We want our own dry scroll vacuum pump for people who build coating machines and lab instruments. They pump down clean chambers and load locks or back a turbopump with it, and they won't accept oil anywhere near the gas. They need 25 m³/h or better at the inlet and 0.05 mbar or lower at the end. It has to start against full atmosphere and then run for months in a room at 5 to 40 °C. The supply is 400 V three-phase, 50 Hz. The inlet is KF40 and the exhaust KF16.

It goes into a bay 500 mm long, 420 mm wide and 400 mm high, with the ports capped and the supply cord left aside. Keep it under 40 kg and give it one point for a hoist. It stands loose on the bay floor, so a 100 N horizontal pull on the inlet, in any direction, mustn't tip it or bend anything. Chambers often come up damp, so the operator needs a way to dry the pump out. If the power fails, air and dust mustn't run back into the chamber. Seals will wear. I want 8,000 hours between changes, and a technician should be able to change them with the vacuum lines still connected. Show the hours run.

Plan on 1,000 a year, and aim for a factory cost of about €1,700 complete. We're an ordinary small pump maker: CNC mills and lathes, a grinder, welding and an assembly room. Around us are the usual suppliers for plastics, sheet metal, castings, rubber, springs, heat treatment, coatings and standard parts.

# The design

**What 25 m³/h asks of a dry scroll**

A four-pole motor on 50 Hz turns at about 1,425 rpm, so 25 m³/h needs at least 292 cm³ a turn before any leakage. A two-pole motor would halve that volume, but it doubles the rubbing speed of the tip seals. On a 5 mm orbit they slide at 149 rad/s × 0.005 m = 0.75 m/s, already about 21,500 km in 8,000 hours. I stay with four poles and leave room for leakage.

Peak isothermal power comes near an inlet pressure of 1/e of atmosphere: 0.0089 m³/s × 101,300 Pa / 2.72 = 330 W. A standard 0.75 kW motor covers this ideal figure; whether the rest is enough for friction, fans, compression losses and starting at atmosphere is to be measured. Its rated torque is 750 / 149 = 5 Nm.

**Two faces instead of one tall wrap**

A single-sided scroll with this spiral would need walls 53 mm high even at the bare 292 cm³. Gas would also push its plate one way: half a bar over a 224 mm disc is about 2,000 N on a dry thrust bearing.

I put a wrap on each face of one orbiting plate, between two fixed scrolls. The walls are then 34 mm high and 3.88 mm thick, and the axial gas forces largely cancel. Each face sweeps 2π × 5 × (92.25 + 83.25) = 5,510 mm². Over two faces 34 mm high that makes 375 cm³ a turn, or 32 m³/h. A 13.5 mm hole through the plate joins both sides near the centre, so one exhaust serves both.

**Sealing without oil**

The flanks aren't meant to touch. They are cut with a 0.12 mm gap, and hard anodising leaves 0.095 mm. Wrap tips stand 0.175 mm off the opposite floor after coating. That gap is closed by 3 mm high PTFE strips on silicone sponge cord, squeezed from 2 to 1.4 mm.

Something must stop the orbiting scroll from spinning. An Oldham ring slides and wants oil, so it loses. Three pin cranks, 120° apart on a 114 mm radius and with the same 5 mm throw, roll in sealed, greased ball bearings. Their clamped bearings and shims also hold the scroll midway between the floors.

All three scrolls are the same aluminium, so they grow together. If the orbiting one runs hotter, the flank gap closes at about 0.095 / (96 × 21.4 × 10⁻⁶) = 46 K difference, and sooner with bearing play. The pin cranks feel it earlier: each kelvin shifts their bearings apart by 114 × 21.4 × 10⁻⁶ = 0.0024 mm, which play and bending must take up. That bearing load must be worked out before release, and a heat run must give the temperatures.

**A shaft that doesn't shake the bay**

With the shaft's own eccentric, the orbiting mass is about 3.4 kg. At 149² × 0.005 = 111 m/s² it pulls with about 375 N, round and round. Two equal steel counterweights, the same distance either side of the plate, cancel it without leaving a couple. Each half disc of 52 mm radius and 12 mm thickness gives 8.4 kg·mm; together they balance 16.8 / 5 = 3.4 kg.

The crankshaft is case-hardened and ground. The scroll rides on two 35 mm needle bearings, and a 6204 ball bearing fixes the shaft endwise.

**Fitting the bay: motor in line**

A belt-driven motor beside or above the head loses on size. The head is 300 mm across and the motor about 185 mm, and 485 mm exceeds both the width and the height. Set crosswise, it leaves 15 mm of the length for ports and a belt guard. In line, the pump is 420 mm long.

A cast frame joins the two. It centres a standard IEC 80 B14 motor, encloses the jaw coupling and carries the lifting eye. Two 195 mm fans, one at each end of the head, draw air through the cowl and over the finned scroll backs. The air leaves through slots in the frame's cone and runs along the motor, which has no fan of its own.

The base stands on four bolts, 240 mm apart across the pump and 266 mm along it. A 100 N pull at the inlet, 250 mm up, makes 25 Nm. The weight holds with 334 N × 0.12 m = 40 Nm, less a few for the ports and terminal box on the left.

**Lines stay on while the seals come out**

Both ports and the drying line sit on the inner fixed scroll, next to the frame. The cowl, outer fan, outer counterweight and outer scroll come off to the rear. Two case screws in threaded holes jack the outer scroll off its dowels, and three nuts free the orbiting scroll. The vacuum lines and motor stay put. Two seals are exceptions. The inner shaft seal lies behind the main bearing and comes out towards the motor, so it needs the head off the frame and the lines off. The exhaust valve's washer needs the exhaust line off.

**Damp gas and power cuts**

A hand screw valve lets filtered air through a check valve and a 1.2 mm nozzle into a pocket that has already closed. The flow is about 1.13 mm² × 200 m/s × 0.75, or 10 L/min. Three 3.5 mm holes in the orbiting plate share it with the other face.

A spring-loaded poppet in the exhaust shuts a 12 mm port with a rubber washer when flow stops.

**Making 1,000 a year for the money**

- **Scrolls:** gravity die cast, machined and hard anodised. An orbiting scroll from solid would start as a 10 kg billet and end near 2.6 kg. Casting asks for draft on the walls and machining stock on the flanks.
- **Frame, coupling cover, terminal box and lid:** gravity die cast and powder coated. Pressure dies are hard to repay at this volume.
- **Cowl:** moulded PC-ABS, because one shot gives the grille, fan shroud and screw bosses.
- **Base and brackets:** laser-cut, bent steel, with holes kept clear of the bends.
- **Shaft parts:** crankshaft, pin cranks, hubs and spacers are turned; counterweights are cut from plate and fans from sheet. The two counterweights are one design, and so are the two coupling hubs, the two spacers and the two fans.
- **Bought:** motor, starter, hour meter, bearings, shaft seals, KF clamps and tube fittings.

**Building it up**

1. Press bearings and shaft seals into the scrolls.
2. Screw the retainer over the main bearing, then fit the crankshaft and the three pin cranks, built up on the bench.
3. Choose shims, slide on the orbiting scroll with its tip seals, and close the outer scroll on its O-ring and dowels.
4. Key on the counterweights, fans and coupling hub.
5. Bolt brackets and frame to the base, then add the motor and the head.
6. Fit ports, cowl, coupling cover, drying line and wiring. Check rotation, run in and leak test.

**Against the brief**

None of the changes called for below is in the model yet: it still has greased bearings on the pin cranks and in the hub, greased seal lips, silicone cord under the tip seals, a drying line with only the hand valve and no clamp, an inner shaft seal that comes out towards the motor, and no separate opening for the exhaust valve.

- **25 m³/h:** displacement is 32 m³/h; speed at the inlet is to be tested.
- **No oil near the gas:** missed to the letter. No liquid oil is used, but grease contains oil, and the pin cranks' bearings sit in the vacuum with grease behind their seals. The hub's needle bearings and the lips of the hub and shaft seals are greased too, and a single lip keeps that grease from the gas. The silicone cord under the tip seals can give off siloxanes, which spoil coatings; FKM sponge must replace it. Vapour at the inlet is to be tested. Before release I put it to the buyer: may PFPE grease, which holds no hydrocarbons, stay in all these places? If not, the pin cranks and the hub need grease-free bearings and the seals must run dry; the life of both has to be tested.
- **0.05 mbar, and starting at atmosphere:** to be tested.
- **Months of running at 5 to 40 °C:** to be tested. Flank gap, load on the pin cranks' bearings and motor temperature are the risks, since the motor relies on the pump's air.
- **Supply and ports:** met, with a 400 V motor and starter, KF40 and KF16.
- **Bay:** met at 420 × 375 × 360 mm with ports capped, or 365 mm high with the feet wound out 5 mm.
- **40 kg:** estimated at 34 kg; to be weighed.
- **Hoist point:** met; the eye bolt is rated at 140 kg.
- **100 N pull, tipping:** met, 25 Nm against more than 35 Nm.
- **100 N pull, bending:** the bracket tabs see an estimated 60 MPa in S355 steel; the whole path is to be pull-tested.
- **Drying out:** provided; effect to be tested. The line has no clamp and would bend at an estimated 24 N on its free end, so it is no handle.
- **No run-back:** the valve is to be leak tested with the drying screw shut. Missed with it open: filtered air then vents the stopped pump. Before release, a normally closed solenoid valve, fed from the motor's terminals, must join the hand valve in the drying line; it adds cost, and its weight calls for a clamp on the line.
- **8,000 hours:** to be tested.
- **Seal change with lines connected:** met for the tip seals, the hub seals and the outer shaft seal, if the bay opens at the rear and a long key can reach the cowl's four screws from the motor end, which the buyer has yet to confirm; missed for the inner shaft seal and the exhaust valve's washer. Before release, the inner seal must be made to come out to the rear, with a way to free the crankshaft from its main bearing, fan, counterweight and coupling. The exhaust valve must get an opening of its own beside the KF16 stub.
- **Hours shown:** met.
- **€1,700:** not costed. Castings, repeated parts and the standard motor serve it.

design.py (build123d, millimetres) builds the pieces and their assembly, and ends with product, the parts list, where each made piece names the folder of its shop programs. Its other words: bodies: what moves as one, the first standing still; joins: how the copies of a body hold; joints: a tree, each at 0 in the pose drawn; stops: copies that meet at the end of a range; loops: pins that close a linkage; springs: their two ends; order: each copy with the way it comes from, and how far; show: about six seconds of the product at work; yearly: how many are made in a year; spec: the ratings, loads, sizes and flows of such a product; harnesses: wires and cables with their ends, holds and runs, cut to length. Part 1 of 3:

FILE: design.py
"""Dry scroll vacuum pump, 32 m3/h: one double-sided scroll orbits between two fixed ones."""
from math import atan2, ceil, copysign, cos, degrees, hypot, radians, sin, sqrt, tan

from build123d import *


# Pieces of the head are drawn along Z, which points at the motor; z = 0 is the middle of the orbiting plate.
AXIS_HEIGHT, HEAD_Y = 200, 88
STOCK, DRAFT, RIB_DRAFT, PLAY, LEAD_IN, LEAD_ANGLE = 1, 1, 2, 0.2, 0.5, 30
CUT = Mode.SUBTRACT
THREAD_PITCH = {4: 0.7, 5: 0.8, 6: 1, 8: 1.25}
THREAD_L = {4: 11, 5: 11, 6: 17, 8: 17}
CLEAR = {4: 4.5, 5: 5.5, 6: 6.6, 8: 9, 10: 11}
COUNTERBORE = {4: 7.5, 4.2: 9, 5: 10, 6: 14, 8: 15}

# Wraps: involutes of a square, in quarter circles
THROW, WRAP_PITCH, WRAP_HEIGHT, QUARTERS = 5, 18, 34, 16
FIRST_RADIUS, WRAP_START, WRAP_DRAFT = 27, 190, 1.5
FLANK_GAP, TIP_GAP, HALF_PLATE = 0.12, 0.2, 6  # the anodising takes 0.025 off each gap
HALF_WALL = (WRAP_PITCH / 2 - THROW - FLANK_GAP) / 2
HALF_ROOM = WRAP_PITCH / 2 - HALF_WALL
FLOOR = HALF_PLATE + WRAP_HEIGHT
FIXED_TIP, ORBITING_TIP = HALF_PLATE + TIP_GAP, FLOOR - TIP_GAP
SEAL_GROOVE, SEAL_LOCK, SEAL_WIDTH, SEAL_HEIGHT, CUSHION_D, CUSHION_ROOM = 2, 0.8, 1.9, 3, 2, 1.4
SEAL_DEPTH, CUSHION_AT = SEAL_HEIGHT + CUSHION_ROOM, SEAL_HEIGHT + CUSHION_ROOM / 2
FIXED_SEAL, ORBITING_SEAL = (WRAP_PITCH / 2, 0.25), (0, 0.7)  # offset and start, clear of the ports
SEAL_END = QUARTERS - 0.1  # room to grow when hot
PLATE_R, EAR_R, EAR_W, TRANSFER_D, BALANCE_D = 112, 123, 24, 13.5, 3.5

# Fixed scrolls
CASE_R, CHAMBER_R, JOINT, BACK, HUB_R, HUB_TOP, POST_TOP = 136.5, 129, -22, 50, 46, 70, 74
BOLT_R, CASE_BOLT_R, LUG_R, OUTER_LUG_TOP, JACK_ANGLE, JACK_THREAD_L = 137, 138, 8, 52, 34, 12
DOWEL_R, DOWEL_ANGLE, DOWEL_D, DOWEL_L, DOWEL_DEPTH = 138.5, 38, 6, 16, 9
CORD, GROOVE_WIDTH, GROOVE_DEPTH, CASE_RING, INLET_RING, EXHAUST_RING, BOX_RING = 2.5, 3.4, 1.9, 262, 46, 17, 65
PORT_R, PORT_D, DUCT_Z, DUCT_D = 32, 12, 57, 14
CHANNEL_W, CHANNEL_FLOOR, CHANNEL = 10, FLOOR + 10, (1.5, -0.15, 0.35)  # offset, start and end
PURGE_ANGLE, PURGE_R, PURGE_FACE, PURGE_SPOT = 120, 57, 136, 50
NOZZLE = [(2.5, 9), (1.2, 14)]  # diameters and depths; it passes 10 L/min
G18_D, G18_PITCH, G18_CORE, G18_DEPTH = 9.73, 0.907, 8.8, 10  # G1/8, ISO 228

# Crankshaft, bearings and pin cranks
ECCENTRIC_D, ECCENTRIC_END, HUB_BEARING_OD, HUB_BEARING_Z, HUB_SEAL_OD, HUB_SEAL_Z = 35, 39.5, 42, 17.5, 45, 28
LAND_D, SEAT_D, JOURNAL_D, END_D = 28, 20, 22, 19
SEAT_FIT, STEM_FIT, PIN_FIT = 20.005, 8.005, 5.99  # k5, k5 and g6
SEAL_OD, SEAL_L, SEAL_OVERSIZE, INNER_SEAL_Z, OUTER_SEAL_Z, SHAFT_HOLE = 35, 7, 0.08, 43, 48, 29
MAIN_OD, MAIN_L, NEEDLE_OD = 47, 14, 28
MAIN_BORE, HUB_BORE, NEEDLE_BORE, PIN_EYE, DOWEL_SEAT = 46.965, 41.96, 27.97, 12.985, 5.98  # press seats in aluminium (P7, R6), still tight when warm
DOWEL_SLIP, DOWEL_SLOT = 6.02, 6.6  # a round hole and a radial slot in the piece that comes off
PIN_R, PIN_ANGLES, PIN_D, PIN_BEARING_OD, PIN_BEARING_L, EYE_RIB_D, SHIM_D, SHIM_T = 114, (90, 210, 330), 6, 13, 5, 11.5, 8, 1
CRANK_D, CRANK_BEARING_OD, CRANK_BEARING_L, CRANK_BEARING_Z, CRANK_SPACER_L, CRANK_COLLAR = 8, 19, 6, 13, 10, 11
CRANK_THREAD, PIN_THREAD, CRANK_WASHER_T = 6, 5, 1.6
PIN_NUT_Z, CRANK_BORE_END = SHIM_T / 2 + PIN_BEARING_L, CRANK_BEARING_Z + 2 * CRANK_BEARING_L + CRANK_SPACER_L
WEB_D, WEB_Z, WEB_END = 18.5, PIN_NUT_Z + SHIM_T, 10
CRANK_RELIEF, CRANK_RELIEF_END, VENT_D, VENT_END = 16, CRANK_BORE_END + 9, 5, CRANK_BORE_END + 3
RETAINER_D, RETAINER_BORE, RETAINER_T = 74, 41, 3
CAP_L, CAP_W, CAP_T, CAP_BORE, CAP_SCREW_X = 38, 21, 2, 16.5, 14
HUB_FACE, CAP_FACE = HUB_TOP - 0.15, CRANK_BEARING_Z + 0.15  # the outer rings stand proud, so that retainer and caps nip them
SPACER_D, SPACER_L, WEIGHT_R, WEIGHT_HUB_R, WEIGHT_T = 28, 7, 52, 19, 12
FAN_T, FAN_BLADES, FAN_HUB_R, FAN_ARM, BLADE_FROM, BLADE_TO, BLADE_CORNER, BLADE_W, BLADE_ANGLE = 2, 8, 50, 5, 54, 97.5, 92, 28, 30
HUB_D, HUB_L, JAW_R, JAW_L, JAWS, JAW_GAP, SPIDER_EYE = 55, 18, 19, 16, 4, 18, 27  # jaws for a spider of size 24
KEY_W, KEYWAY_W, KEY_FLOOR, KEY_ROOF = 6, 6.05, 6, 12.3  # DIN 6885, D10 in the hubs
WEIGHT_Z = HUB_TOP + SPACER_L
FAN_Z = WEIGHT_Z + WEIGHT_T
HUB_Z = FAN_Z + FAN_T
DRIVE_END, FREE_END = HUB_Z + HUB_L - 1, -(HUB_Z + SPACER_L - 1)
KEYS = [(91.5, 28), (-86.5, 14)]

# Frame, from the back of its flange
FRAME_R, FLANGE_T, CONE_R, NECK_R, NECK_FOOT, NECK_Z, FRAME_L, CONE_WALL, END_WALL = 150, 14, 119, 95, 42, 59, 82, 7, 8
SLOT_W, SLOT_R, SLOT_FOOT, SLOT_STEP = 7.5, 111, 28.5, 8
COVER_ANGLE, COVER_W, COVER_SEAT, COVER_TOP, COVER_GAP = 126, 82, 7, 51.5, 0.6
FRAME_SLOTS = [a for first, n in ((48, 4), (-32, 9), (156, 8), (238, 9)) for a in range(first, first + n * SLOT_STEP, SLOT_STEP)]
COVER_SLOTS = [COVER_ANGLE + k * SLOT_STEP for k in range(-2, 3)]
EYE_Z, EYE_SEAT, EYE_DEPTH, PAD_W = 41, 117, 31, 27
FRAME_SCREW_SEAT, COVER_SCREW_SEAT, COWL_SCREW_SEAT = 6, 10, 3
ARROW_R, ARROW_TIP, ARROW_BARB, ARROW_TAIL, ARROW_W, ARROW_H = 143.5, 156, 160.5, 185, 2.5, 0.8
SPIGOT_D, MOTOR_PCD = 80, 100  # IEC 80 B14

# Cowl, from its rim
COWL_L, COWL_WALL, COWL_DOME, COWL_SCREW_R, COWL_BOSS_L, COWL_PILOT = 202, 3, 35, 143.5, 14, 3.3
SHROUD_R, SHROUD_L, SHROUD_ROOT, SHROUD_TAPER = 100.5, 52, 2.5, 0.5

# Ports
PAD_X, INLET_Y, INLET_Z, INLET_SIDE, INLET_BLOCK_T, INLET_BORE, INLET_HOLES = -143, 46, 8, 58, 17, 36, 46
SCREEN_D, SCREEN_T, INLET_PLATE_T, STUB_SPIGOT, WELD_ROOM, INLET_L = 43, 0.5, 4, 41, 2.5, 49
EXHAUST_SIDE, EXHAUST_BLOCK_T, EXHAUST_L, EXHAUST_HEX = 32, 27, 22, 24
VALVE_THREAD, VALVE_PITCH, VALVE_THREAD_L, VALVE_SEAT, VALVE_BORE, VALVE_LIFT = 20, 1.5, 12, 4, 18.5, 3
VALVE_THREAD_END, STUB_SEAL_D, STUB_SEAL_Z, EXHAUST_SCREW_SEAT = EXHAUST_BLOCK_T - VALVE_THREAD_L - 3, 23.6, EXHAUST_BLOCK_T - 1.15, EXHAUST_BLOCK_T - 4.5
POPPET_D, POPPET_T, STEM_D, SPRING_D, SPRING_WIRE, SPRING_L = 14, 3.5, 4, 7, 0.5, 7.5
FACING_T, FACING_BORE, BUTTON_D, BUTTON_T = 1.5, 6, 7.2, 1.5
KF40, KF16, KF_RIM, KF_RECESS = (55, 41.2, 44.5), (30, 17.2, 20), 3, 2.5  # ISO 2861: flange, recess, tube

# Motor, from its flange, and terminal box, from its floor
MOTOR_R, MOTOR_FIN_R, MOTOR_FINS_L, MOTOR_L, TIE_R, MOTOR_PAD = 83, 95, 113, 130, 87.5, 89
MOTOR_BELLY = 90  # the fins are lower on the underside
BOX_Z, BOX_L, BOX_H, BOX_DEPTH, BOX_WALL, BOX_WINDOW = 72, 124, 132, 49, 4, 60
LID_T, LID_DEPTH, METER_AT, METER_CUTOUT = 4, 9, (0, 34), (45.3, 22.4, 2)  # DIN 43700
METER_BODY, METER_BEZEL, METER_GASKET_T, METER_GASKET_ROOM = (45, 22.2, 2), (50, 27, 2), 1, 0.7
GASKET_T, GASKET_ROOM, LID_PAD_D, LID_EARTH_AT = 3, 2, 7, (-15, -28)
GLAND_D, GLAND_X, GLAND_Z, GLAND_FACE, EARTH_AT, EARTH_Z, EARTH_DEPTH = 16, -38, 31, 68, (22, -46), 12, 7

# Base, brackets and starter
SHEET_T, BASE_H, BASE_TOP_W, BASE_W, BASE_FRONT, BASE_L, BASE_CORNER = 4, 30, 210, 266, -160, 320, 6
FOOT_H = 10  # the base is clamped between two nuts on each bolt
DECK = FOOT_H + BASE_H
BRACKET_X, BRACKET_W, BRACKET_HOLE, BRACKET_REAR, TAB_H, TAB_CORNER, FOOT_SCREWS = 96, 31, 21, 80, 26, 6, (-52, 8, 68)
FLANGE_TAB, LEG_TAB, LEG_W, LEG_Y = 47, 85, 20, FLANGE_T - FRAME_L  # tabs by their height over the deck
STARTER_W, STARTER_H, STARTER_FRONT, STARTER_L = 136, 64, -185, 104
TUBE_D, TUBE_WALL, TUBE_BEND, TUBE_SOCKET = 6.35, 1.5, 12.7, 15


def polar(r, angle, centre=(0, 0)):
    return centre[0] + r * cos(radians(angle)), centre[1] + r * sin(radians(angle))


def ring_of(r, count, first=0):
    return [polar(r, first + k * 360 / count) for k in range(count)]


def corners(width, height, centre=(0, 0)):
    return [(centre[0] + i * width / 2, centre[1] + j * height / 2) for i, j in ((1, 1), (-1, 1), (-1, -1), (1, -1))]


BOLTS, DOWELS, PIN_CRANKS = ring_of(BOLT_R, 6, 30), ring_of(DOWEL_R, 2, DOWEL_ANGLE), [polar(PIN_R, a) for a in PIN_ANGLES]
CASE_BOLTS, JACKS = ring_of(CASE_BOLT_R, 6, 30), ring_of(CASE_BOLT_R, 2, JACK_ANGLE)
CAP_SCREWS = [polar(CAP_SCREW_X, a + side, polar(PIN_R, a)) for a in PIN_ANGLES for side in (-90, 90)]
CRANK_VENTS = [polar(PIN_R + CRANK_BEARING_OD / 2 + 0.5, a) for a in PIN_ANGLES]
RETAINER_SCREWS, MOTOR_SCREWS, COWL_SCREWS = ring_of(31, 3, 30), ring_of(MOTOR_PCD / 2, 4, 45), ring_of(COWL_SCREW_R, 4, 45)
COVER_SCREWS = [polar(130, COVER_ANGLE + side * 14) for side in (-1, 1)]
INLET_SCREWS, EXHAUST_SCREWS = corners(INLET_HOLES, INLET_HOLES), corners(23, 23)[::2]
BOX_SCREWS, LID_SCREWS = corners(66, 56), corners(BOX_L - 14, BOX_H - 14)
FRAME_FEET, FRAME_LEGS = ([(side * (BRACKET_X - BRACKET_HOLE), DECK + tab - AXIS_HEIGHT) for side in (-1, 1)] for tab in (FLANGE_TAB, LEG_TAB))
BASE_FEET = [(side * (BRACKET_X - BRACKET_HOLE), y) for side in (-1, 1) for y in FOOT_SCREWS]
LEVELLERS = corners(240, 266)
STARTER_SCREWS, BASE_EARTH = [(-45, -142), (45, -142)], (-32, -152)


def arc(centre, r, start, end):
    """Steps (x, y, radius) of a quarter turn at most; a positive radius turns left."""
    n = -int(-abs(end - start) // 90)
    return [(*polar(r, start + (end - start) * k / n, centre), r if end > start else -r) for k in range(1, n + 1)]


def spiral_point(quarter, offset=0):
    """So many quarter turns along the orbiting wrap's middle line, and so far outside it."""
    centre = polar(WRAP_PITCH / 4 / sqrt(2), WRAP_START + 90 * int(quarter) + 135)
    return polar(FIRST_RADIUS + int(quarter) * WRAP_PITCH / 4 + offset, WRAP_START + 90 * quarter, centre)


def spiral(start, end, offset=0):
    way = 1 if end > start else -1
    stops = sorted({start, end, *range(ceil(min(start, end)), ceil(max(start, end)))})[::way]
    return [(*spiral_point(b, offset), way * (FIRST_RADIUS + int(min(a, b)) * WRAP_PITCH / 4 + offset)) for a, b in zip(stops, stops[1:])]


def along(offset, start=0, end=QUARTERS):
    return [spiral_point(start, offset), *spiral(start, end, offset)]


def band(half, offset, start=0, end=QUARTERS):
    """A spiral strip with round ends."""
    first, last = WRAP_START + 90 * start, WRAP_START + 90 * end
    return [*along(offset + half, start, end), *arc(spiral_point(end, offset), half, last, last + 180),
            *spiral(end, start, offset - half), *arc(spiral_point(start, offset), half, first - 180, first)]


def seal_runs(offset, start):
    """A tip seal's groove in lengths of half a turn; where their round ends overlap, a waist of 1.83 pinches the seal."""
    locks = [q + 0.5 for q in range(1, QUARTERS, 2)]
    beyond = [q + degrees(SEAL_LOCK / (FIRST_RADIUS + int(q) * WRAP_PITCH / 4 + offset)) / 90 for q in locks]
    return [(offset, a, b) for a, b in zip([start, *beyond], [*locks, QUARTERS])]


def wrap_and_hub(half):
    """The orbiting wrap growing out of its hub; wider by the throw, it is the room in a fixed scroll."""
    return [spiral_point(0, half), *spiral(0, QUARTERS, half), *arc(spiral_point(QUARTERS), half, WRAP_START, WRAP_START + 180),
            *spiral(QUARTERS, 4, -half), *arc(spiral_point(0, WRAP_PITCH / 2), WRAP_PITCH / 2 - half, WRAP_START, WRAP_START - 180)]


def rounded(width, height, r, centre=(0, 0)):
    return [step for k, c in enumerate(corners(width - 2 * r, height - 2 * r, centre)) for step in (polar(r, 90 * k, c), *arc(c, r, 90 * k, 90 * k + 90))]


def spoke(start, end, width, angle, centre=(0, 0)):
    """A radial strip with round ends."""
    inner, outer, r = polar(start + width / 2, angle, centre), polar(end - width / 2, angle, centre), width / 2
    return [polar(r, angle - 90, outer), *arc(outer, r, angle - 90, angle + 90), polar(r, angle + 90, inner), *arc(inner, r, angle + 90, angle + 270)]


def sector(inner, outer, middle, half):
    return [polar(inner, middle - half), polar(outer, middle - half), (*polar(outer, middle + half), outer), polar(inner, middle + half), (*polar(inner, middle - half), -inner)]


def profile(outline, plane=Plane.XY):
    with BuildSketch(plane) as sketch:
        with BuildLine():
            for a, b in zip(outline, [*outline[1:], outline[0]]):
                if len(b) == 3:
                    RadiusArc(a[:2], b[:2], -b[2])
                elif hypot(b[0] - a[0], b[1] - a[1]) > 1e-6:
                    Line(a[:2], b)
        make_face()
    return sketch.sketch


def prism(outline, z0, z1, taper=0):
    """An outline extruded from z0 to z1, narrowing by its draft."""
    with BuildPart() as part:
        extrude(profile(outline, Plane.XY.offset(z0)), z1 - z0, dir=(0, 0, 1))
        if taper:
            draft(part.faces().filter_by(Axis.Z, reverse=True), Plane.XY.offset(z0), taper if z1 > z0 else -taper)
    return part.part


def turned(outline):
    with BuildPart() as part:
        revolve(profile(outline, Plane.XZ), Axis.Z)
    return part.part


def boss(r, z0, z1, taper=RIB_DRAFT):
    return turned([(0, z0), (r, z0), (r - abs(z1 - z0) * tan(radians(taper)), z1), (0, z1)])


def rod(d, z0, z1, places=((0, 0),), mode=Mode.ADD, on=Location()):
    with Locations(*[on * Pos(x, y, (z0 + z1) / 2) for x, y in places]):
        Cylinder(d / 2, abs(z1 - z0), mode=mode)


def hole(d, z0, z1, places=((0, 0),), on=Location()):
    rod(d, z0, z1, places, CUT, on)


def tapped(d, z0, z1, places=((0, 0),), on=Location()):
    """A blind thread, drilled two pitches deeper."""
    hole(d, z0, z1, places, on)
    hole(round(d - THREAD_PITCH[d], 1), z0, z1 + 2 * THREAD_PITCH[d] * (1 if z1 > z0 else -1), places, on)


def seat(d, mouth, floor, places=((0, 0),)):
    """The bore for a bearing or seal, with its lead-in."""
    cone = mouth + copysign(LEAD_IN / tan(radians(LEAD_ANGLE)), floor - mouth)
    bore = turned([(0, mouth), (d / 2 + LEAD_IN, mouth), (d / 2, cone), (d / 2, floor), (0, floor)])
    add([Pos(at) * bore for at in places], mode=CUT)


def dowel_holes(z0, z1):
    hole(DOWEL_SLIP, z0, z1, DOWELS[:1])
    add(prism(DOWEL_SLOT_OUTLINE, z0, z1), mode=CUT)


def sleeve(bore, outside, z0, z1):
    return turned([(bore / 2, z0), (outside / 2, z0), (outside / 2, z1), (bore / 2, z1)])


def ring_groove(ring, z, way):
    add(sleeve(ring + CORD - GROOVE_WIDTH, ring + CORD + GROOVE_WIDTH, z, z + way * GROOVE_DEPTH), mode=CUT)


def keyed_bore(length, play=0):
    hole(END_D + play, 0, length)
    add(prism(corners(KEY_ROOF, KEYWAY_W + play, (KEY_ROOF / 2, 0)), 0, length), mode=CUT)


def hexagon(flats, z0, z1):
    r, edge = flats / sqrt(3), 0.06 * flats
    with BuildPart() as part:
        add(turned([(0, z0), (0.48 * flats, z0), (r + 0.1, z0 + edge), (r + 0.1, z1 - edge), (0.48 * flats, z1), (0, z1)]))
        add(prism(ring_of(r, 6), z0, z1), mode=Mode.INTERSECT)
    return part.part


def leftward(x, y, z):
    return Location((x, y, z), (0, -90, 0))


INLET_PAD, EXHAUST_PAD = leftward(PAD_X, INLET_Y, INLET_Z), leftward(PAD_X, 0, DUCT_Z)
PURGE_PAD = Rot(Z=PURGE_ANGLE) * Location((PURGE_FACE, 0, DUCT_Z), (0, 90, 0))
EYE_PAD = Location((0, EYE_SEAT, EYE_Z), (-90, 0, 0))
GLAND_PAD = Location((GLAND_X, -GLAND_FACE, GLAND_Z), (90, 0, 0))
SET_SCREW_PAD = Location((KEY_FLOOR + KEY_W, 0, HUB_L / 2), (0, 90, 0))
CASE_PARTING, INLET_DEPTH = INLET_Z + INLET_SIDE / 2, 33
DUCT_END, PURGE_END = PAD_X + PORT_R - 1, PURGE_R - PURGE_FACE - 2
DOWEL_SLOT_OUTLINE = spoke(-DOWEL_SLOT / 2, DOWEL_SLOT / 2, DOWEL_SLIP, DOWEL_ANGLE, DOWELS[1])
TRANSFER, *BALANCE_HOLES = (spiral_point(quarter, WRAP_PITCH / 2) for quarter in (0, 4.5, 5.5, 6.5))


# Scrolls
def wrap_and_fins():
    """The hub is cast solid, so that its feeder stands on it alone."""
    add(prism(band(HALF_WALL + 2 * STOCK, WRAP_PITCH / 2), FLOOR, FIXED_TIP - STOCK, WRAP_DRAFT))
    add(boss(HUB_R, BACK, HUB_TOP + STOCK))
    fin = prism(spoke(58, 122, 5, 0), BACK, HUB_TOP, RIB_DRAFT)
    with PolarLocations(0, 18):
        add(fin)


def cut_fixed_wrap():
    add(prism(wrap_and_hub(HALF_ROOM), 0, FLOOR), mode=CUT)
    for run in seal_runs(*FIXED_SEAL):
        add(prism(band(SEAL_GROOVE / 2, *run), 0, HALF_PLATE + SEAL_DEPTH), mode=CUT)


def cap_outline(offset=0, angle=90, at=(0, 0)):
    return spoke(-CAP_L / 2 - offset, CAP_L / 2 + offset, CAP_W + 2 * offset, angle - 90, at)


def lugs(r):
    """Six screw lugs; two reach on to the dowels."""
    return [[polar(BOLT_R + r, a), *arc((0, 0), BOLT_R + r, a, b), *arc(polar(BOLT_R, b), r, b, b + 180), *arc((0, 0), BOLT_R - r, b, a), *arc(polar(BOLT_R, a), r, a - 180, a)]
            for turn in (0, 180) for a, b in ((turn + 30, turn + DOWEL_ANGLE), (turn + 90,) * 2, (turn + 150,) * 2)]


def inner_scroll_casting():
    rim = JOINT - STOCK
    with BuildPart() as scroll:
        for end in (rim, BACK):
            add(boss(CASE_R, CASE_PARTING, end, DRAFT))
        add([prism(lug, CASE_PARTING, end, DRAFT) for lug in lugs(LUG_R) for end in (rim, POST_TOP + STOCK)])
        add(prism(rounded(44, INLET_SIDE + 2, 3, (PAD_X + 20, INLET_Y)), CASE_PARTING, rim, DRAFT))  # inlet pad
        add(prism(rounded(22, EXHAUST_SIDE + 2, 3, (PAD_X + 9, 0)), CASE_PARTING, POST_TOP + STOCK, DRAFT))  # exhaust pad
        add(boss(CHAMBER_R - STOCK, rim, FLOOR - STOCK, WRAP_DRAFT), mode=CUT)
        post = prism(rounded(CAP_L + 2, 34, 11, (0, PIN_R + 4)), FLOOR, CAP_FACE - STOCK, WRAP_DRAFT)
        with PolarLocations(0, 3):
            add(post)
        add([Pos(at) * boss(CRANK_RELIEF / 2 - STOCK, CAP_FACE - STOCK, FLOOR - STOCK) for at in PIN_CRANKS], mode=CUT)
        wrap_and_fins()
        add(prism(sector(130, 135, 163, 13), BACK, POST_TOP - 2, RIB_DRAFT))  # keeps fingers at the ports away from the fan
        add(prism(spoke(20, 138, 23, 180), BACK, HUB_TOP, RIB_DRAFT))  # exhaust duct
        add(prism(rounded(110, 22, 3, (PURGE_FACE + 2 - 55, 0)), CASE_PARTING + 4, HUB_TOP, RIB_DRAFT).rotate(Axis.Z, PURGE_ANGLE))  # purge duct
        add(prism(rounded(10, 24, 3, (PURGE_FACE + 2.5 - 5, 0)), CASE_PARTING, HUB_TOP + 1, RIB_DRAFT).rotate(Axis.Z, PURGE_ANGLE))
    return scroll.part


def make_inner_scroll():
    with BuildPart() as scroll:
        add(inner_scroll_casting())
        rod(400, JOINT, POST_TOP, mode=Mode.INTERSECT)
        hole(2 * CHAMBER_R, JOINT, FIXED_TIP)
        cut_fixed_wrap()
        ring_groove(CASE_RING, JOINT, 1)
        add([prism(cap_outline(0.5, a, at), 0, CAP_FACE) for a, at in zip(PIN_ANGLES, PIN_CRANKS)], mode=CUT)
        hole(CRANK_BEARING_OD, CAP_FACE, CRANK_BORE_END, PIN_CRANKS)  # H6: the crank slides in with its bearings
        hole(CRANK_RELIEF, CAP_FACE, CRANK_RELIEF_END, PIN_CRANKS)
        tapped(4, CAP_FACE, CAP_FACE + THREAD_L[4], CAP_SCREWS)
        hole(VENT_D, FIXED_TIP, VENT_END, CRANK_VENTS)  # vents the rooms between and behind the bearings
        tapped(6, JOINT, JOINT + THREAD_L[6], CASE_BOLTS)
        hole(DOWEL_SEAT, JOINT, JOINT + DOWEL_DEPTH, DOWELS)
        hole(100, HUB_FACE, POST_TOP)
        hole(SHAFT_HOLE, FLOOR, HUB_TOP)
        seat(MAIN_BORE, HUB_FACE, HUB_TOP - MAIN_L)
        seat(SEAL_OD, HUB_TOP - MAIN_L, INNER_SEAL_Z)
        tapped(5, HUB_TOP, HUB_TOP - THREAD_L[5], RETAINER_SCREWS)
        tapped(8, POST_TOP, POST_TOP - THREAD_L[8], BOLTS)
        hole(DOWEL_SEAT, POST_TOP, POST_TOP - DOWEL_DEPTH, DOWELS)
        hole(240, 0, 10, on=INLET_PAD)
        hole(INLET_BORE, 0, -INLET_DEPTH, on=INLET_PAD)
        tapped(4, 0, -THREAD_L[4], INLET_SCREWS, INLET_PAD)
        add(EXHAUST_PAD * turned([(0, 0), (DUCT_D / 2, 0), (DUCT_D / 2, DUCT_END), (0, DUCT_END - 2.5)]), mode=CUT)
        hole(PORT_D, FLOOR, DUCT_Z + 1, [(-PORT_R, 0)])
        add(prism(band(CHANNEL_W / 2, *CHANNEL), FLOOR, CHANNEL_FLOOR), mode=CUT)  # keeps the last pocket open to the port
        tapped(4, 0, -THREAD_L[4], EXHAUST_SCREWS, EXHAUST_PAD)
        hole(PURGE_SPOT, 0, 5, on=PURGE_PAD)
        hole(G18_D, 0, -G18_DEPTH, on=PURGE_PAD)
        hole(G18_CORE, 0, PURGE_END, on=PURGE_PAD)
        for d, depth in NOZZLE:
            hole(d, FLOOR, FLOOR + depth, [polar(PURGE_R, PURGE_ANGLE)])
    return scroll.part


def outer_scroll_casting():
    with BuildPart() as scroll:
        add(boss(CASE_R - 1, -JOINT - STOCK, BACK, DRAFT))
        add([prism(lug, -JOINT - STOCK, OUTER_LUG_TOP + STOCK, DRAFT) for lug in lugs(LUG_R - 1)])
        add(boss(CHAMBER_R - 2, -JOINT - STOCK, FLOOR - STOCK), mode=CUT)
        wrap_and_fins()
    return scroll.part.mirror(Plane.XY)


def make_outer_scroll():
    with BuildPart() as scroll:
        add(outer_scroll_casting().mirror(Plane.XY))
        rod(400, FIXED_TIP, HUB_TOP, mode=Mode.INTERSECT)
        add([sleeve(240, 320, 0, -JOINT), sleeve(250, 320, OUTER_LUG_TOP, HUB_TOP)], mode=CUT)
        cut_fixed_wrap()
        hole(CAP_W + 1, 0, NUT_ROOM, PIN_CRANKS[:1])  # the upper pin crank's nut passes the wrap
        seat(SEAL_OD, FLOOR, OUTER_SEAL_Z)
        seat(NEEDLE_BORE, HUB_TOP, FLOOR)
        hole(CLEAR[6], 0, HUB_TOP, CASE_BOLTS)
        hole(6, 0, HUB_TOP, JACKS)  # two case screws jack the scroll off its dowels
        hole(CLEAR[6], JACK_THREAD_L - JOINT, HUB_TOP, JACKS)
        dowel_holes(0, DOWEL_DEPTH - JOINT)
    return scroll.part.mirror(Plane.XY)


def orbiting_scroll_casting():
    with BuildPart() as scroll:
        add(boss(PLATE_R, 0, HALF_PLATE + STOCK))
        ear = prism(spoke(90, EAR_R + STOCK, EAR_W, 90), 0, HALF_PLATE + STOCK, RIB_DRAFT)
        with PolarLocations(0, 3):
            add(ear)
        add(prism(wrap_and_hub(HALF_WALL + 2 * STOCK), HALF_PLATE, ORBITING_TIP + STOCK, WRAP_DRAFT))
        mirror(about=Plane.XY)
        add(boss(HUB_BORE / 2 - STOCK, -FLOOR - STOCK, HUB_SEAL_Z), mode=CUT)  # cored from below; the feeder stands on the closed top
    return scroll.part


def make_orbiting_scroll():
    with BuildPart() as scroll:
        add(orbiting_scroll_casting())
        rod(2 * EAR_R, 0, HALF_PLATE, mode=Mode.INTERSECT)
        add(prism(wrap_and_hub(HALF_WALL), 0, ORBITING_TIP))
        for run in seal_runs(*ORBITING_SEAL):
            add(prism(band(SEAL_GROOVE / 2, *run), FLOOR - SEAL_DEPTH, FLOOR), mode=CUT)
        seat(HUB_SEAL_OD, ORBITING_TIP, HUB_SEAL_Z)
        seat(HUB_BORE, HUB_SEAL_Z, 0)
        seat(PIN_EYE, HALF_PLATE, SHIM_T / 2, PIN_CRANKS)  # a rib stays between each pair of bearings
        hole(EYE_RIB_D, 0, HALF_PLATE, PIN_CRANKS)
        hole(TRANSFER_D, 0, HALF_PLATE, [TRANSFER])  # leads the outer side's gas to the port until its last pocket is empty
        hole(BALANCE_D, 0, HALF_PLATE, BALANCE_HOLES)  # share the purge gas and its pressure between the two sides
        mirror(about=Plane.XY)
    return scroll.part


def make_fixed_tip_seal():
    return prism(band(SEAL_WIDTH / 2, *FIXED_SEAL, SEAL_END), 0, SEAL_HEIGHT)


def make_orbiting_tip_seal():
    return prism(band(SEAL_WIDTH / 2, *ORBITING_SEAL, SEAL_END), 0, SEAL_HEIGHT)


def cushion(seal):
    """Sponge cord under a tip seal: it presses the seal on the opposite floor"""
    steps = along(*seal, SEAL_END)
    with BuildPart() as cord:
        with BuildLine() as path:
            for a, b in zip(steps, steps[1:]):
                RadiusArc(a[:2], b[:2], -b[2])
        with BuildSketch(Plane(path.line @ 0, z_dir=path.line % 0)):
            Circle(CUSHION_D / 2)
        sweep(path=path.line)
    return cord.part


# Drive
END_FIT, RUN_OUT = END_D - 0.02, 2


def shaft_steps(start, steps):
    """(r, z) along steps (diameter, end, lead) that fall away from start, each ending in a cone of 22 degrees."""
    points = []
    for d, end, lead in steps:
        points += [(d / 2, start), (d / 2, end - copysign(2.5 * lead, end - start)), (d / 2 - lead, end)]
        start = end
    return points


def stepped(start, steps):
    return turned([(0, start), *shaft_steps(start, steps), (0, steps[-1][1])])


ECCENTRIC_STEPS = [(ECCENTRIC_D, -ECCENTRIC_END, 1.4)]
DRIVE_STEPS = [(LAND_D, HUB_TOP - MAIN_L, 1.2), (SEAT_FIT, HUB_TOP - 0.5, (SEAT_FIT - END_FIT) / 2), (END_FIT, DRIVE_END, 0.5)]  # the 6204 abuts on 25.6
FREE_STEPS = [(JOURNAL_D, -WEIGHT_Z, 0.5), (END_FIT, FREE_END, 0.5)]  # the seal goes on over a fitting sleeve
PIN_END, CRANK_END, NUT_ROOM = -12, CRANK_BORE_END + 7.5, 14
CRANK_STEPS = [(WEB_D, WEB_END, 0.2), (CRANK_COLLAR, CRANK_BEARING_Z, 0.2), (STEM_FIT, CRANK_BORE_END - 0.5, 0.2), (CRANK_THREAD, CRANK_END, 0.5)]
PIN_STEPS = [(PIN_FIT, 1.5 - PIN_NUT_Z, 0.2), (PIN_THREAD, PIN_END, 0.5)]


def make_crankshaft():
    with BuildPart() as shaft:
        add([Pos(THROW, 0) * stepped(ECCENTRIC_END, ECCENTRIC_STEPS), stepped(ECCENTRIC_END, DRIVE_STEPS), stepped(-ECCENTRIC_END, FREE_STEPS)])
        add(Pos(THROW, 0) * sleeve(ECCENTRIC_D, HUB_BEARING_OD, ECCENTRIC_END, ECCENTRIC_END + RUN_OUT), mode=CUT)  # the grinding wheel's run-out
        with BuildSketch(Plane.YZ.offset(KEY_FLOOR)):
            for z, length in KEYS:
                with Locations((0, z)):
                    SlotOverall(length, KEY_W, rotation=90)
        extrude(amount=KEY_W, mode=CUT)
        tapped(6, DRIVE_END, DRIVE_END - THREAD_L[6])
        tapped(6, FREE_END, FREE_END + THREAD_L[6])
    return shaft.part


def make_pin_crank():
    """Clamped in a pair of ball bearings at each end, the three cranks time the orbiting scroll and hold its tip gaps."""
    with BuildPart() as crank:
        add([stepped(WEB_Z, CRANK_STEPS), Pos(THROW, 0) * stepped(WEB_Z, PIN_STEPS)])
    return crank.part


def make_bearing_spacer():
    with BuildPart() as spacer:
        add(sleeve(CRANK_RELIEF, CRANK_BEARING_OD - PLAY, 0, CRANK_SPACER_L))
        hole(VENT_D / 2, 0, CRANK_BEARING_OD, on=leftward(0, 0, CRANK_SPACER_L / 2))
    return spacer.part


def make_crank_spacer():
    return sleeve(CRANK_D + PLAY, CRANK_COLLAR, 0, CRANK_SPACER_L)


def make_crank_cap():
    with BuildPart() as cap:
        add(prism(cap_outline(), 0, CAP_T))
        hole(CAP_BORE, 0, CAP_T)
        hole(CLEAR[4], 0, CAP_T, ring_of(CAP_SCREW_X, 2))
    return cap.part


def make_bearing_retainer():
    with BuildPart() as retainer:
        add(sleeve(RETAINER_BORE, RETAINER_D, 0, RETAINER_T))
        hole(CLEAR[5], 0, RETAINER_T, RETAINER_SCREWS)
    return retainer.part


def make_shaft_spacer():
    with BuildPart() as spacer:
        rod(SPACER_D, 0, SPACER_L)
        keyed_bore(SPACER_L)
    return spacer.part


WEIGHT_OUTLINE = [(0, WEIGHT_R), *arc((0, 0), WEIGHT_R, 90, 270), (0, -WEIGHT_HUB_R), *arc((0, 0), WEIGHT_HUB_R, -90, 90)]


def make_counterweight():
    with BuildPart() as weight:
        add(prism(WEIGHT_OUTLINE, 0, WEIGHT_T))
        keyed_bore(WEIGHT_T)
    return weight.part


def make_fan():
    """Each arm's trailing edge is bent up as a blade"""
    centre, end = (FAN_ARM + FAN_T, 2 * FAN_T), BLADE_ANGLE - 90
    under, over = polar(2 * FAN_T, end, centre), polar(FAN_T, end, centre)
    bend = [(FAN_ARM, 0), (centre[0], 0), (*under, 2 * FAN_T), over, (centre[0], FAN_T, -FAN_T), (FAN_ARM, FAN_T)]
    blade = prism([(BLADE_FROM, 0), (BLADE_TO, 0), (BLADE_CORNER, BLADE_W), (BLADE_FROM, BLADE_W)], 0, FAN_T)
    with BuildPart() as arm:
        add(prism(corners(BLADE_TO, 2 * FAN_ARM, (BLADE_TO / 2, 0)), 0, FAN_T))
        extrude(profile(bend, Plane.YZ.offset(BLADE_FROM)), BLADE_TO - BLADE_FROM, dir=(1, 0, 0))
        add(Location((0, *under), (BLADE_ANGLE, 0, 0)) * blade)
    with BuildPart() as fan:
        rod(2 * FAN_HUB_R, 0, FAN_T)
        with PolarLocations(0, FAN_BLADES):
            add(arm.part)
        keyed_bore(FAN_T, PLAY)
    return fan.part


JAW_ANGLES, JAW_HALF = [(k + 0.25) * 360 / JAWS for k in range(JAWS)], 45 / JAWS


def make_coupling_hub():
    with BuildPart() as hub:
        rod(HUB_D, 0, HUB_L)
        add([prism(sector(JAW_R, HUB_D / 2, a, JAW_HALF), HUB_L, HUB_L + JAW_L) for a in JAW_ANGLES])
        keyed_bore(HUB_L)
        hole(5, 0, HUB_D / 2, on=SET_SCREW_PAD)
    return hub.part


# Frame, cover and cowl
def frame_outside():
    return turned([(0, -STOCK), (FRAME_R, -STOCK), (FRAME_R - 0.3, FLANGE_T - 1.5), (FRAME_R - 1.8, FLANGE_T, 1.55), (CONE_R + 2, FLANGE_T), (CONE_R - 1, FLANGE_T + 1.8, -3.4),
                   (NECK_R, NECK_Z), (NECK_R - 1, FRAME_L - 3), (NECK_R - 5, FRAME_L + STOCK, 4.3), (0, FRAME_L + STOCK)])


def frame_inside():
    return turned([(0, -STOCK), (CONE_R - CONE_WALL + 1, -STOCK), (CONE_R - CONE_WALL, FLANGE_T), (NECK_R + 2, NECK_FOOT), (NECK_R - CONE_WALL + 0.5, NECK_FOOT + 1),
                   (NECK_R - CONE_WALL - 0.5, FRAME_L - END_WALL - 5), (NECK_R - CONE_WALL - 4.5, FRAME_L - END_WALL - STOCK, 4.3), (0, FRAME_L - END_WALL - STOCK)])


def vents(angles):
    """Slots through the cone, drawn along the axis and cut off square at the neck."""
    with BuildPart() as vent:
        add([prism(spoke(80, r, SLOT_W, 0), NECK_Z + 1, z, DRAFT) for r, z in ((SLOT_R, SLOT_FOOT), (SLOT_R - 3, FLANGE_T))])
        add(boss(NECK_R + 1.5, 0, FRAME_L, DRAFT), mode=CUT)
    return [vent.part.rotate(Axis.Z, a) for a in angles]


def cover_window(gap, floor):
    with BuildPart() as window:
        add(prism(corners(100, COVER_W + 2 - 2 * gap, (110, 0)), NECK_Z + 1, floor, DRAFT).rotate(Axis.Z, COVER_ANGLE))
        add(boss(NECK_R + 1.5 + gap, 0, FRAME_L, DRAFT), mode=CUT)
    return window.part


def rotation_arrow():
    inner, outer = ARROW_R - ARROW_W / 2, ARROW_R + ARROW_W / 2
    head = [polar(inner, ARROW_BARB), polar(inner - ARROW_W, ARROW_BARB), polar(ARROW_R, ARROW_TIP), polar(outer + ARROW_W, ARROW_BARB), polar(outer, ARROW_BARB)]
    return prism([*head, (*polar(outer, ARROW_TAIL), outer), polar(inner, ARROW_TAIL), (*head[0], -inner)], FLANGE_T, FLANGE_T + ARROW_H, 10)


def frame_casting():
    with BuildPart() as frame:
        add(frame_outside())
        add(prism(rounded(PAD_W + 2, 40, 4, (0, EYE_SEAT + 2.5 - 20)), FLANGE_T, EYE_Z + 12, RIB_DRAFT))  # seat of the lifting eye
        add(prism(rounded(PAD_W + 1, 26, 4, (0, 92)), FLANGE_T + 20, 67, RIB_DRAFT))
        add([prism(spoke(NECK_R - LEG_W, hypot(x, y) + LEG_W / 2, LEG_W, degrees(atan2(y, x))), FLANGE_T, FRAME_L + STOCK, DRAFT) for x, y in FRAME_LEGS])  # legs
        add(rotation_arrow())
        add(frame_inside(), mode=CUT)
        add(boss(SPIGOT_D / 2 - STOCK, FRAME_L + STOCK, NECK_Z), mode=CUT)
        add([cover_window(0, COVER_SEAT + STOCK), *vents(FRAME_SLOTS)], mode=CUT)
    return frame.part


def make_frame():
    with BuildPart() as frame:
        add(frame_casting())
        rod(400, 0, FRAME_L, mode=Mode.INTERSECT)
        add(prism(corners(60, COVER_W, (130, 0)), COVER_SEAT, FLANGE_T).rotate(Axis.Z, COVER_ANGLE), mode=CUT)
        hole(SPIGOT_D, NECK_Z, FRAME_L)
        hole(CLEAR[6], NECK_Z, FRAME_L, MOTOR_SCREWS)
        hole(COUNTERBORE[6], NECK_Z, FRAME_L - END_WALL, MOTOR_SCREWS)
        hole(CLEAR[8], 0, FLANGE_T, BOLTS)
        hole(COUNTERBORE[8], FRAME_SCREW_SEAT, FLANGE_T, BOLTS)
        dowel_holes(0, FLANGE_T)
        hole(DOWEL_D + 2, DOWEL_L / 2, FLANGE_T, DOWELS)
        hole(CLEAR[4], 0, FLANGE_T, COWL_SCREWS)
        hole(COUNTERBORE[4.2], COWL_SCREW_SEAT, FLANGE_T, COWL_SCREWS)
        hole(5, 0, FLANGE_T, COVER_SCREWS)
        hole(8, 0, FLANGE_T, FRAME_FEET)
        tapped(8, FRAME_L, FRAME_L - THREAD_L[8], FRAME_LEGS)
        add(prism(corners(40, 6, (0, EYE_SEAT + 3)), EYE_Z - 12, NECK_Z), mode=CUT)
        hole(8, 0, -EYE_DEPTH, on=EYE_PAD)
    return frame.part


def coupling_cover_casting():
    with BuildPart() as cover:
        add(frame_outside())
        add(frame_inside(), mode=CUT)
        add(cover_window(COVER_GAP, COVER_SEAT - STOCK), mode=Mode.INTERSECT)
        add(vents(COVER_SLOTS), mode=CUT)
        hole(400, COVER_TOP, FRAME_L)  # blunt ends on the bars
    return cover.part


def make_coupling_cover():
    with BuildPart() as cover:
        add(coupling_cover_casting())
        hole(400, 0, COVER_SEAT)
        hole(CLEAR[5], 0, FLANGE_T, COVER_SCREWS)
        hole(COUNTERBORE[5], COVER_SCREW_SEAT, FLANGE_T, COVER_SCREWS)
        hole(COUNTERBORE[4.2], 0, FLANGE_T, COWL_SCREWS[1:2])
    return cover.part


def cowl_form(inset):
    """The cowl's outside, or its inside one wall further in. Four flutes core out the screw bosses."""
    with BuildPart() as form:
        add(boss(FRAME_R - inset, 0, inset - COWL_L, DRAFT))
        fillet(form.edges().sort_by(Axis.Z)[0], COWL_DOME - inset)
        flute = prism(spoke(COWL_SCREW_R - 4.2 - inset, 170, 8.4 + 2 * inset, 45), -COWL_L, 0 if inset else -COWL_BOSS_L, 0.6)
        with PolarLocations(0, 4):
            add(flute, mode=CUT)
    return form.part


COWL_NOTCHES = [(180, -29.5, 97, 99), (PURGE_ANGLE, 0, 24, 34)]  # angle, offset, width, depth


def cowl_notches():
    return [prism(corners(50, width, (135, offset)), 0, -depth, DRAFT).rotate(Axis.Z, angle) for angle, offset, width, depth in COWL_NOTCHES]


def cowl_pilots():
    return [Pos(at) * boss(COWL_PILOT / 2, 0, -COWL_BOSS_L, 0.5) for at in COWL_SCREWS]


def make_cowl():
    with BuildPart() as cowl:
        add(cowl_form(0))
        bead = Location((FRAME_R - 2, 0, 0), (0, DRAFT, 0)) * turned([(0, 2), (3, 2), (2.8, -150), (0, -152.8, -2.8)])
        add([bead.rotate(Axis.Z, side + a) for side in (0, 180) for a in range(-39, 40, 6) if side == 0 or not -34 < a < 10])
        hole(400, 0, 5)
        add([cowl_form(COWL_WALL), *cowl_notches(), *cowl_pilots()], mode=CUT)
        root, tip = COWL_WALL - COWL_L, COWL_WALL - COWL_L + SHROUD_L  # a shroud round the outer fan, as far as the scroll's fins
        add(turned([(SHROUD_R, root), (SHROUD_R + SHROUD_ROOT, root), (SHROUD_R + SHROUD_ROOT - SHROUD_TAPER, tip), (SHROUD_R + SHROUD_TAPER, tip)]))
        for r in range(28, 95, 11):  # end grille
            gap = prism(sector(r, r + 6, 0, 30 - degrees(2.5 / r)), -COWL_L, COWL_WALL - COWL_L, 3)
            with PolarLocations(0, 6):
                add(gap, mode=CUT)
    return cowl.part


# Ports
def kf_flange(size, face):
    """(r, z) from the tube over the 15 degree back and the rim into the centring recess."""
    outside, recess, tube = (d / 2 for d in size)
    return [(tube, face - KF_RIM - (outside - tube) * tan(radians(15))), (outside, face - KF_RIM), (outside, face), (recess, face), (recess, face - KF_RECESS)]


INLET_OUTLINE, PLATE_OUTLINE, EXHAUST_OUTLINE = rounded(INLET_SIDE, INLET_SIDE, 1), rounded(INLET_SIDE, INLET_SIDE, 3), rounded(EXHAUST_SIDE, EXHAUST_SIDE, 1)


def make_inlet_block():
    with BuildPart() as block:
        add(prism(INLET_OUTLINE, 0, INLET_BLOCK_T))
        hole(INLET_BORE, 0, INLET_BLOCK_T)
        hole(SCREEN_D + PLAY, INLET_BLOCK_T - SCREEN_T, INLET_BLOCK_T)
        hole(CLEAR[4], 0, INLET_BLOCK_T, INLET_SCREWS)
        ring_groove(INLET_RING, 0, 1)
        ring_groove(INLET_RING, INLET_BLOCK_T, -1)
    return block.part


def make_inlet_plate():
    with BuildPart() as plate:
        add(prism(PLATE_OUTLINE, 0, INLET_PLATE_T))
        hole(STUB_SPIGOT + PLAY, 0, INLET_PLATE_T)
        hole(CLEAR[4], 0, INLET_PLATE_T, INLET_SCREWS)
    return plate.part


STUB_BORE, EXHAUST_BORE, GUIDE_T, HEX_T, RELIEF_D, RELIEF_W = 38, 15.5, 9, 4, 18, 2
GAS_WAY_R, GAS_WAY_W, GAS_WAY_ARC, GAS_WAYS = 5.5, 4, 64, (0, 120, 240)
INLET_PROFILE = [(STUB_SPIGOT / 2, WELD_ROOM), (STUB_SPIGOT / 2, INLET_PLATE_T), (KF40[2] / 2, INLET_PLATE_T), *kf_flange(KF40, INLET_L)]
VALVE_NOSE = [(VALVE_THREAD / 2 - 1, -VALVE_THREAD_L), (VALVE_THREAD / 2, 1 - VALVE_THREAD_L)]


def make_inlet_stub():
    """It is welded from inside, in the step under its spigot."""
    return turned([(STUB_BORE / 2, WELD_ROOM), *INLET_PROFILE, (STUB_BORE / 2, INLET_L - KF_RECESS)])


def make_exhaust_block():
    with BuildPart() as block:
        add(prism(EXHAUST_OUTLINE, 0, EXHAUST_BLOCK_T))
        for d, z in ((PORT_D, 0), (VALVE_BORE, VALVE_SEAT), (VALVE_THREAD, VALVE_THREAD_END), (STUB_SEAL_D, STUB_SEAL_Z)):
            hole(d, z, EXHAUST_BLOCK_T)
        hole(CLEAR[4], 0, EXHAUST_BLOCK_T, EXHAUST_SCREWS)
        hole(COUNTERBORE[4], EXHAUST_SCREW_SEAT, EXHAUST_BLOCK_T, EXHAUST_SCREWS)
        ring_groove(EXHAUST_RING, 0, 1)
    return block.part


def make_exhaust_stub():
    with BuildPart() as stub:
        add(turned([(0, -VALVE_THREAD_L), *VALVE_NOSE, (VALVE_THREAD / 2, 0), (KF16[2] / 2, 0), *kf_flange(KF16, EXHAUST_L), (0, EXHAUST_L - KF_RECESS)]))
        add(sleeve(RELIEF_D, EXHAUST_HEX, -RELIEF_W, 0), mode=CUT)
        add(prism(ring_of(EXHAUST_HEX / sqrt(3), 6), 0, HEX_T))
        hole(EXHAUST_BORE, GUIDE_T - VALVE_THREAD_L, EXHAUST_L)
        hole(STEM_D, -VALVE_THREAD_L, 0)  # the poppet's guide
        with BuildSketch():
            for a in GAS_WAYS:
                SlotArc(Edge.make_circle(GAS_WAY_R, start_angle=a, end_angle=a + GAS_WAY_ARC), GAS_WAY_W)
        extrude(amount=-VALVE_THREAD_L, mode=CUT)
    return stub.part


POPPET_STEPS = [(POPPET_D, POPPET_T, 0.2), (5.6, POPPET_T + SPRING_L - VALVE_LIFT, 0.2), (STEM_D - 0.15, POPPET_T + SPRING_L + GUIDE_T + 2, 0.6)]


def make_poppet():
    """Its rubber facing is buttoned on like a tap washer."""
    button = [(0, -BUTTON_T), (BUTTON_D / 2, -BUTTON_T), (BUTTON_D / 2, 0), (FACING_BORE / 2, 0), (FACING_BORE / 2, FACING_T)]
    return turned([*button, *shaft_steps(FACING_T, POPPET_STEPS), (0, POPPET_STEPS[-1][1])])


def make_valve_spring():
    return sleeve(SPRING_D - 2 * SPRING_WIRE, SPRING_D, 0, SPRING_L)


# Purge line, in the product's frame
def toward(origin, target, distance=0):
    way = (target - origin).normalized()
    return Plane(origin + way * distance, z_dir=way).location


HEAD = Location((0, HEAD_Y, AXIS_HEIGHT), (90, 0, 0))
CONNECTOR_L, CHECK_L, CHECK_AT, TEE_ARM, FILTER_AT = 25, 58, 46, 27, 20
PURGE_PORT, RISER = (HEAD * PURGE_PAD).position, (HEAD * PURGE_PAD * Pos(Z=53)).position
LEFT_BEND, TEE, RIGHT_BEND = (Vector(x, -50, AXIS_HEIGHT + 127) for x in (-13, 33, 76))
FILTER_END = Vector(105, 0, AXIS_HEIGHT + 144)
PORT_TUBE = [toward(PURGE_PORT, RISER, CONNECTOR_L - TUBE_SOCKET).position, RISER, toward(RISER, LEFT_BEND, CHECK_AT + TUBE_SOCKET).position]
MIDDLE_TUBE = [toward(RISER, LEFT_BEND, CHECK_AT + CHECK_L - TUBE_SOCKET).position, LEFT_BEND, toward(TEE, LEFT_BEND, TEE_ARM - TUBE_SOCKET).position]
FILTER_TUBE = [toward(TEE, RIGHT_BEND, TEE_ARM - TUBE_SOCKET).position, RIGHT_BEND, toward(RIGHT_BEND, FILTER_END, FILTER_AT + TUBE_SOCKET).position]


def bent_tube(points):
    with BuildPart() as tube:
        with BuildLine() as path:
            FilletPolyline(*[p - points[0] for p in points], radius=TUBE_BEND)
        with BuildSketch(Plane((0, 0, 0), z_dir=points[1] - points[0])):
            Circle(TUBE_D / 2)
            Circle(TUBE_D / 2 - TUBE_WALL, mode=CUT)
        sweep(path=path.line)
    return tube.part


def make_port_tube():
    return bent_tube(PORT_TUBE)


def make_middle_tube():
    return bent_tube(MIDDLE_TUBE)


def make_filter_tube():
    return bent_tube(FILTER_TUBE)


# Base and brackets
def make_base():
    t, web, edge = SHEET_T, BASE_TOP_W / 2, BASE_W / 2
    section = [(0, BASE_H - t), (web - 2 * t, BASE_H - t), (web - t, BASE_H - 2 * t, -t), (web - t, 2 * t), (web + t, 0, 2 * t), (edge, 0),
               (edge, t), (web + t, t), (web, 2 * t, -t), (web, BASE_H - 2 * t), (web - 2 * t, BASE_H, 2 * t), (0, BASE_H)]
    with BuildPart() as base:
        extrude(profile(section, Plane.XZ.offset(-BASE_FRONT)), BASE_L, dir=(0, 1, 0))
        chamfer(base.edges().filter_by(Axis.Z).group_by(Axis.X)[-1], BASE_CORNER)
        mirror(about=Plane.YZ)
        hole(CLEAR[10], 0, t, LEVELLERS)
        hole(CLEAR[6], 0, BASE_H, BASE_FEET)
        hole(CLEAR[4], 0, BASE_H, [*STARTER_SCREWS, BASE_EARTH])
    return base.part


BRACKET_FRONT, BRACKET_BACK = LEG_Y + SHEET_T, -2 * SHEET_T
BRACKET_TAIL = [(BRACKET_REAR, 16), (0, FLANGE_TAB - TAB_H / 2 - 5), (BRACKET_BACK, FLANGE_TAB - TAB_H / 2 - 5), *arc((BRACKET_BACK, FLANGE_TAB - TAB_H / 2 - 2.5), 2.5, 270, 90)]
BRACKET_SLOPE = [(BRACKET_BACK - SHEET_T, FLANGE_TAB + TAB_H / 2), (BRACKET_FRONT + 14, LEG_TAB + TAB_H / 2)]

def tab(start, end):
    """A flange from its bend outward."""
    corner = copysign(TAB_CORNER, end - start)
    return [(start, 2 * SHEET_T), (start, BRACKET_W - TAB_CORNER), (start + corner, BRACKET_W), (end - corner, BRACKET_W), (end, BRACKET_W - TAB_CORNER), (end, 2 * SHEET_T)]


def bracket_flange(start, end, screws):
    t = SHEET_T
    with BuildPart() as flange:
        extrude(profile([(0, 2 * t), (2 * t, 0, 2 * t), (2 * t, t), (t, 2 * t, -t)], Plane.YZ.offset(start)), end - start, dir=(1, 0, 0))
        extrude(profile(tab(start, end), Plane.XZ), t, dir=(0, 1, 0))
        for d, x in screws:
            hole(CLEAR[d], 0, -t, [(x, BRACKET_HOLE)], Plane.XZ.location)
    return flange.part


def make_left_bracket():
    """A side plate on a long foot; one tab takes the frame's flange and one its leg."""
    t, ear = SHEET_T, bracket_flange(-TAB_H / 2, TAB_H / 2, [(8, 0)])
    with BuildPart() as bracket:
        add(prism([(BRACKET_FRONT, 2 * t), (BRACKET_REAR, 2 * t), *BRACKET_TAIL, (BRACKET_BACK, FLANGE_TAB + TAB_H / 2), *BRACKET_SLOPE, (BRACKET_FRONT, LEG_TAB + TAB_H / 2)], 0, t))
        add(bracket_flange(BRACKET_FRONT, BRACKET_REAR, [(6, y) for y in FOOT_SCREWS]))
        add([Pos(0, FLANGE_TAB) * Rot(Z=90) * ear, Pos(LEG_Y - t, LEG_TAB) * Rot(Z=-90) * ear])
    return bracket.part


def make_right_bracket():
    return make_left_bracket().mirror(Plane.XY)


# Terminal box
BOX_CORNER = 4
BOX_OUTLINE = rounded(BOX_L, BOX_H, BOX_CORNER)
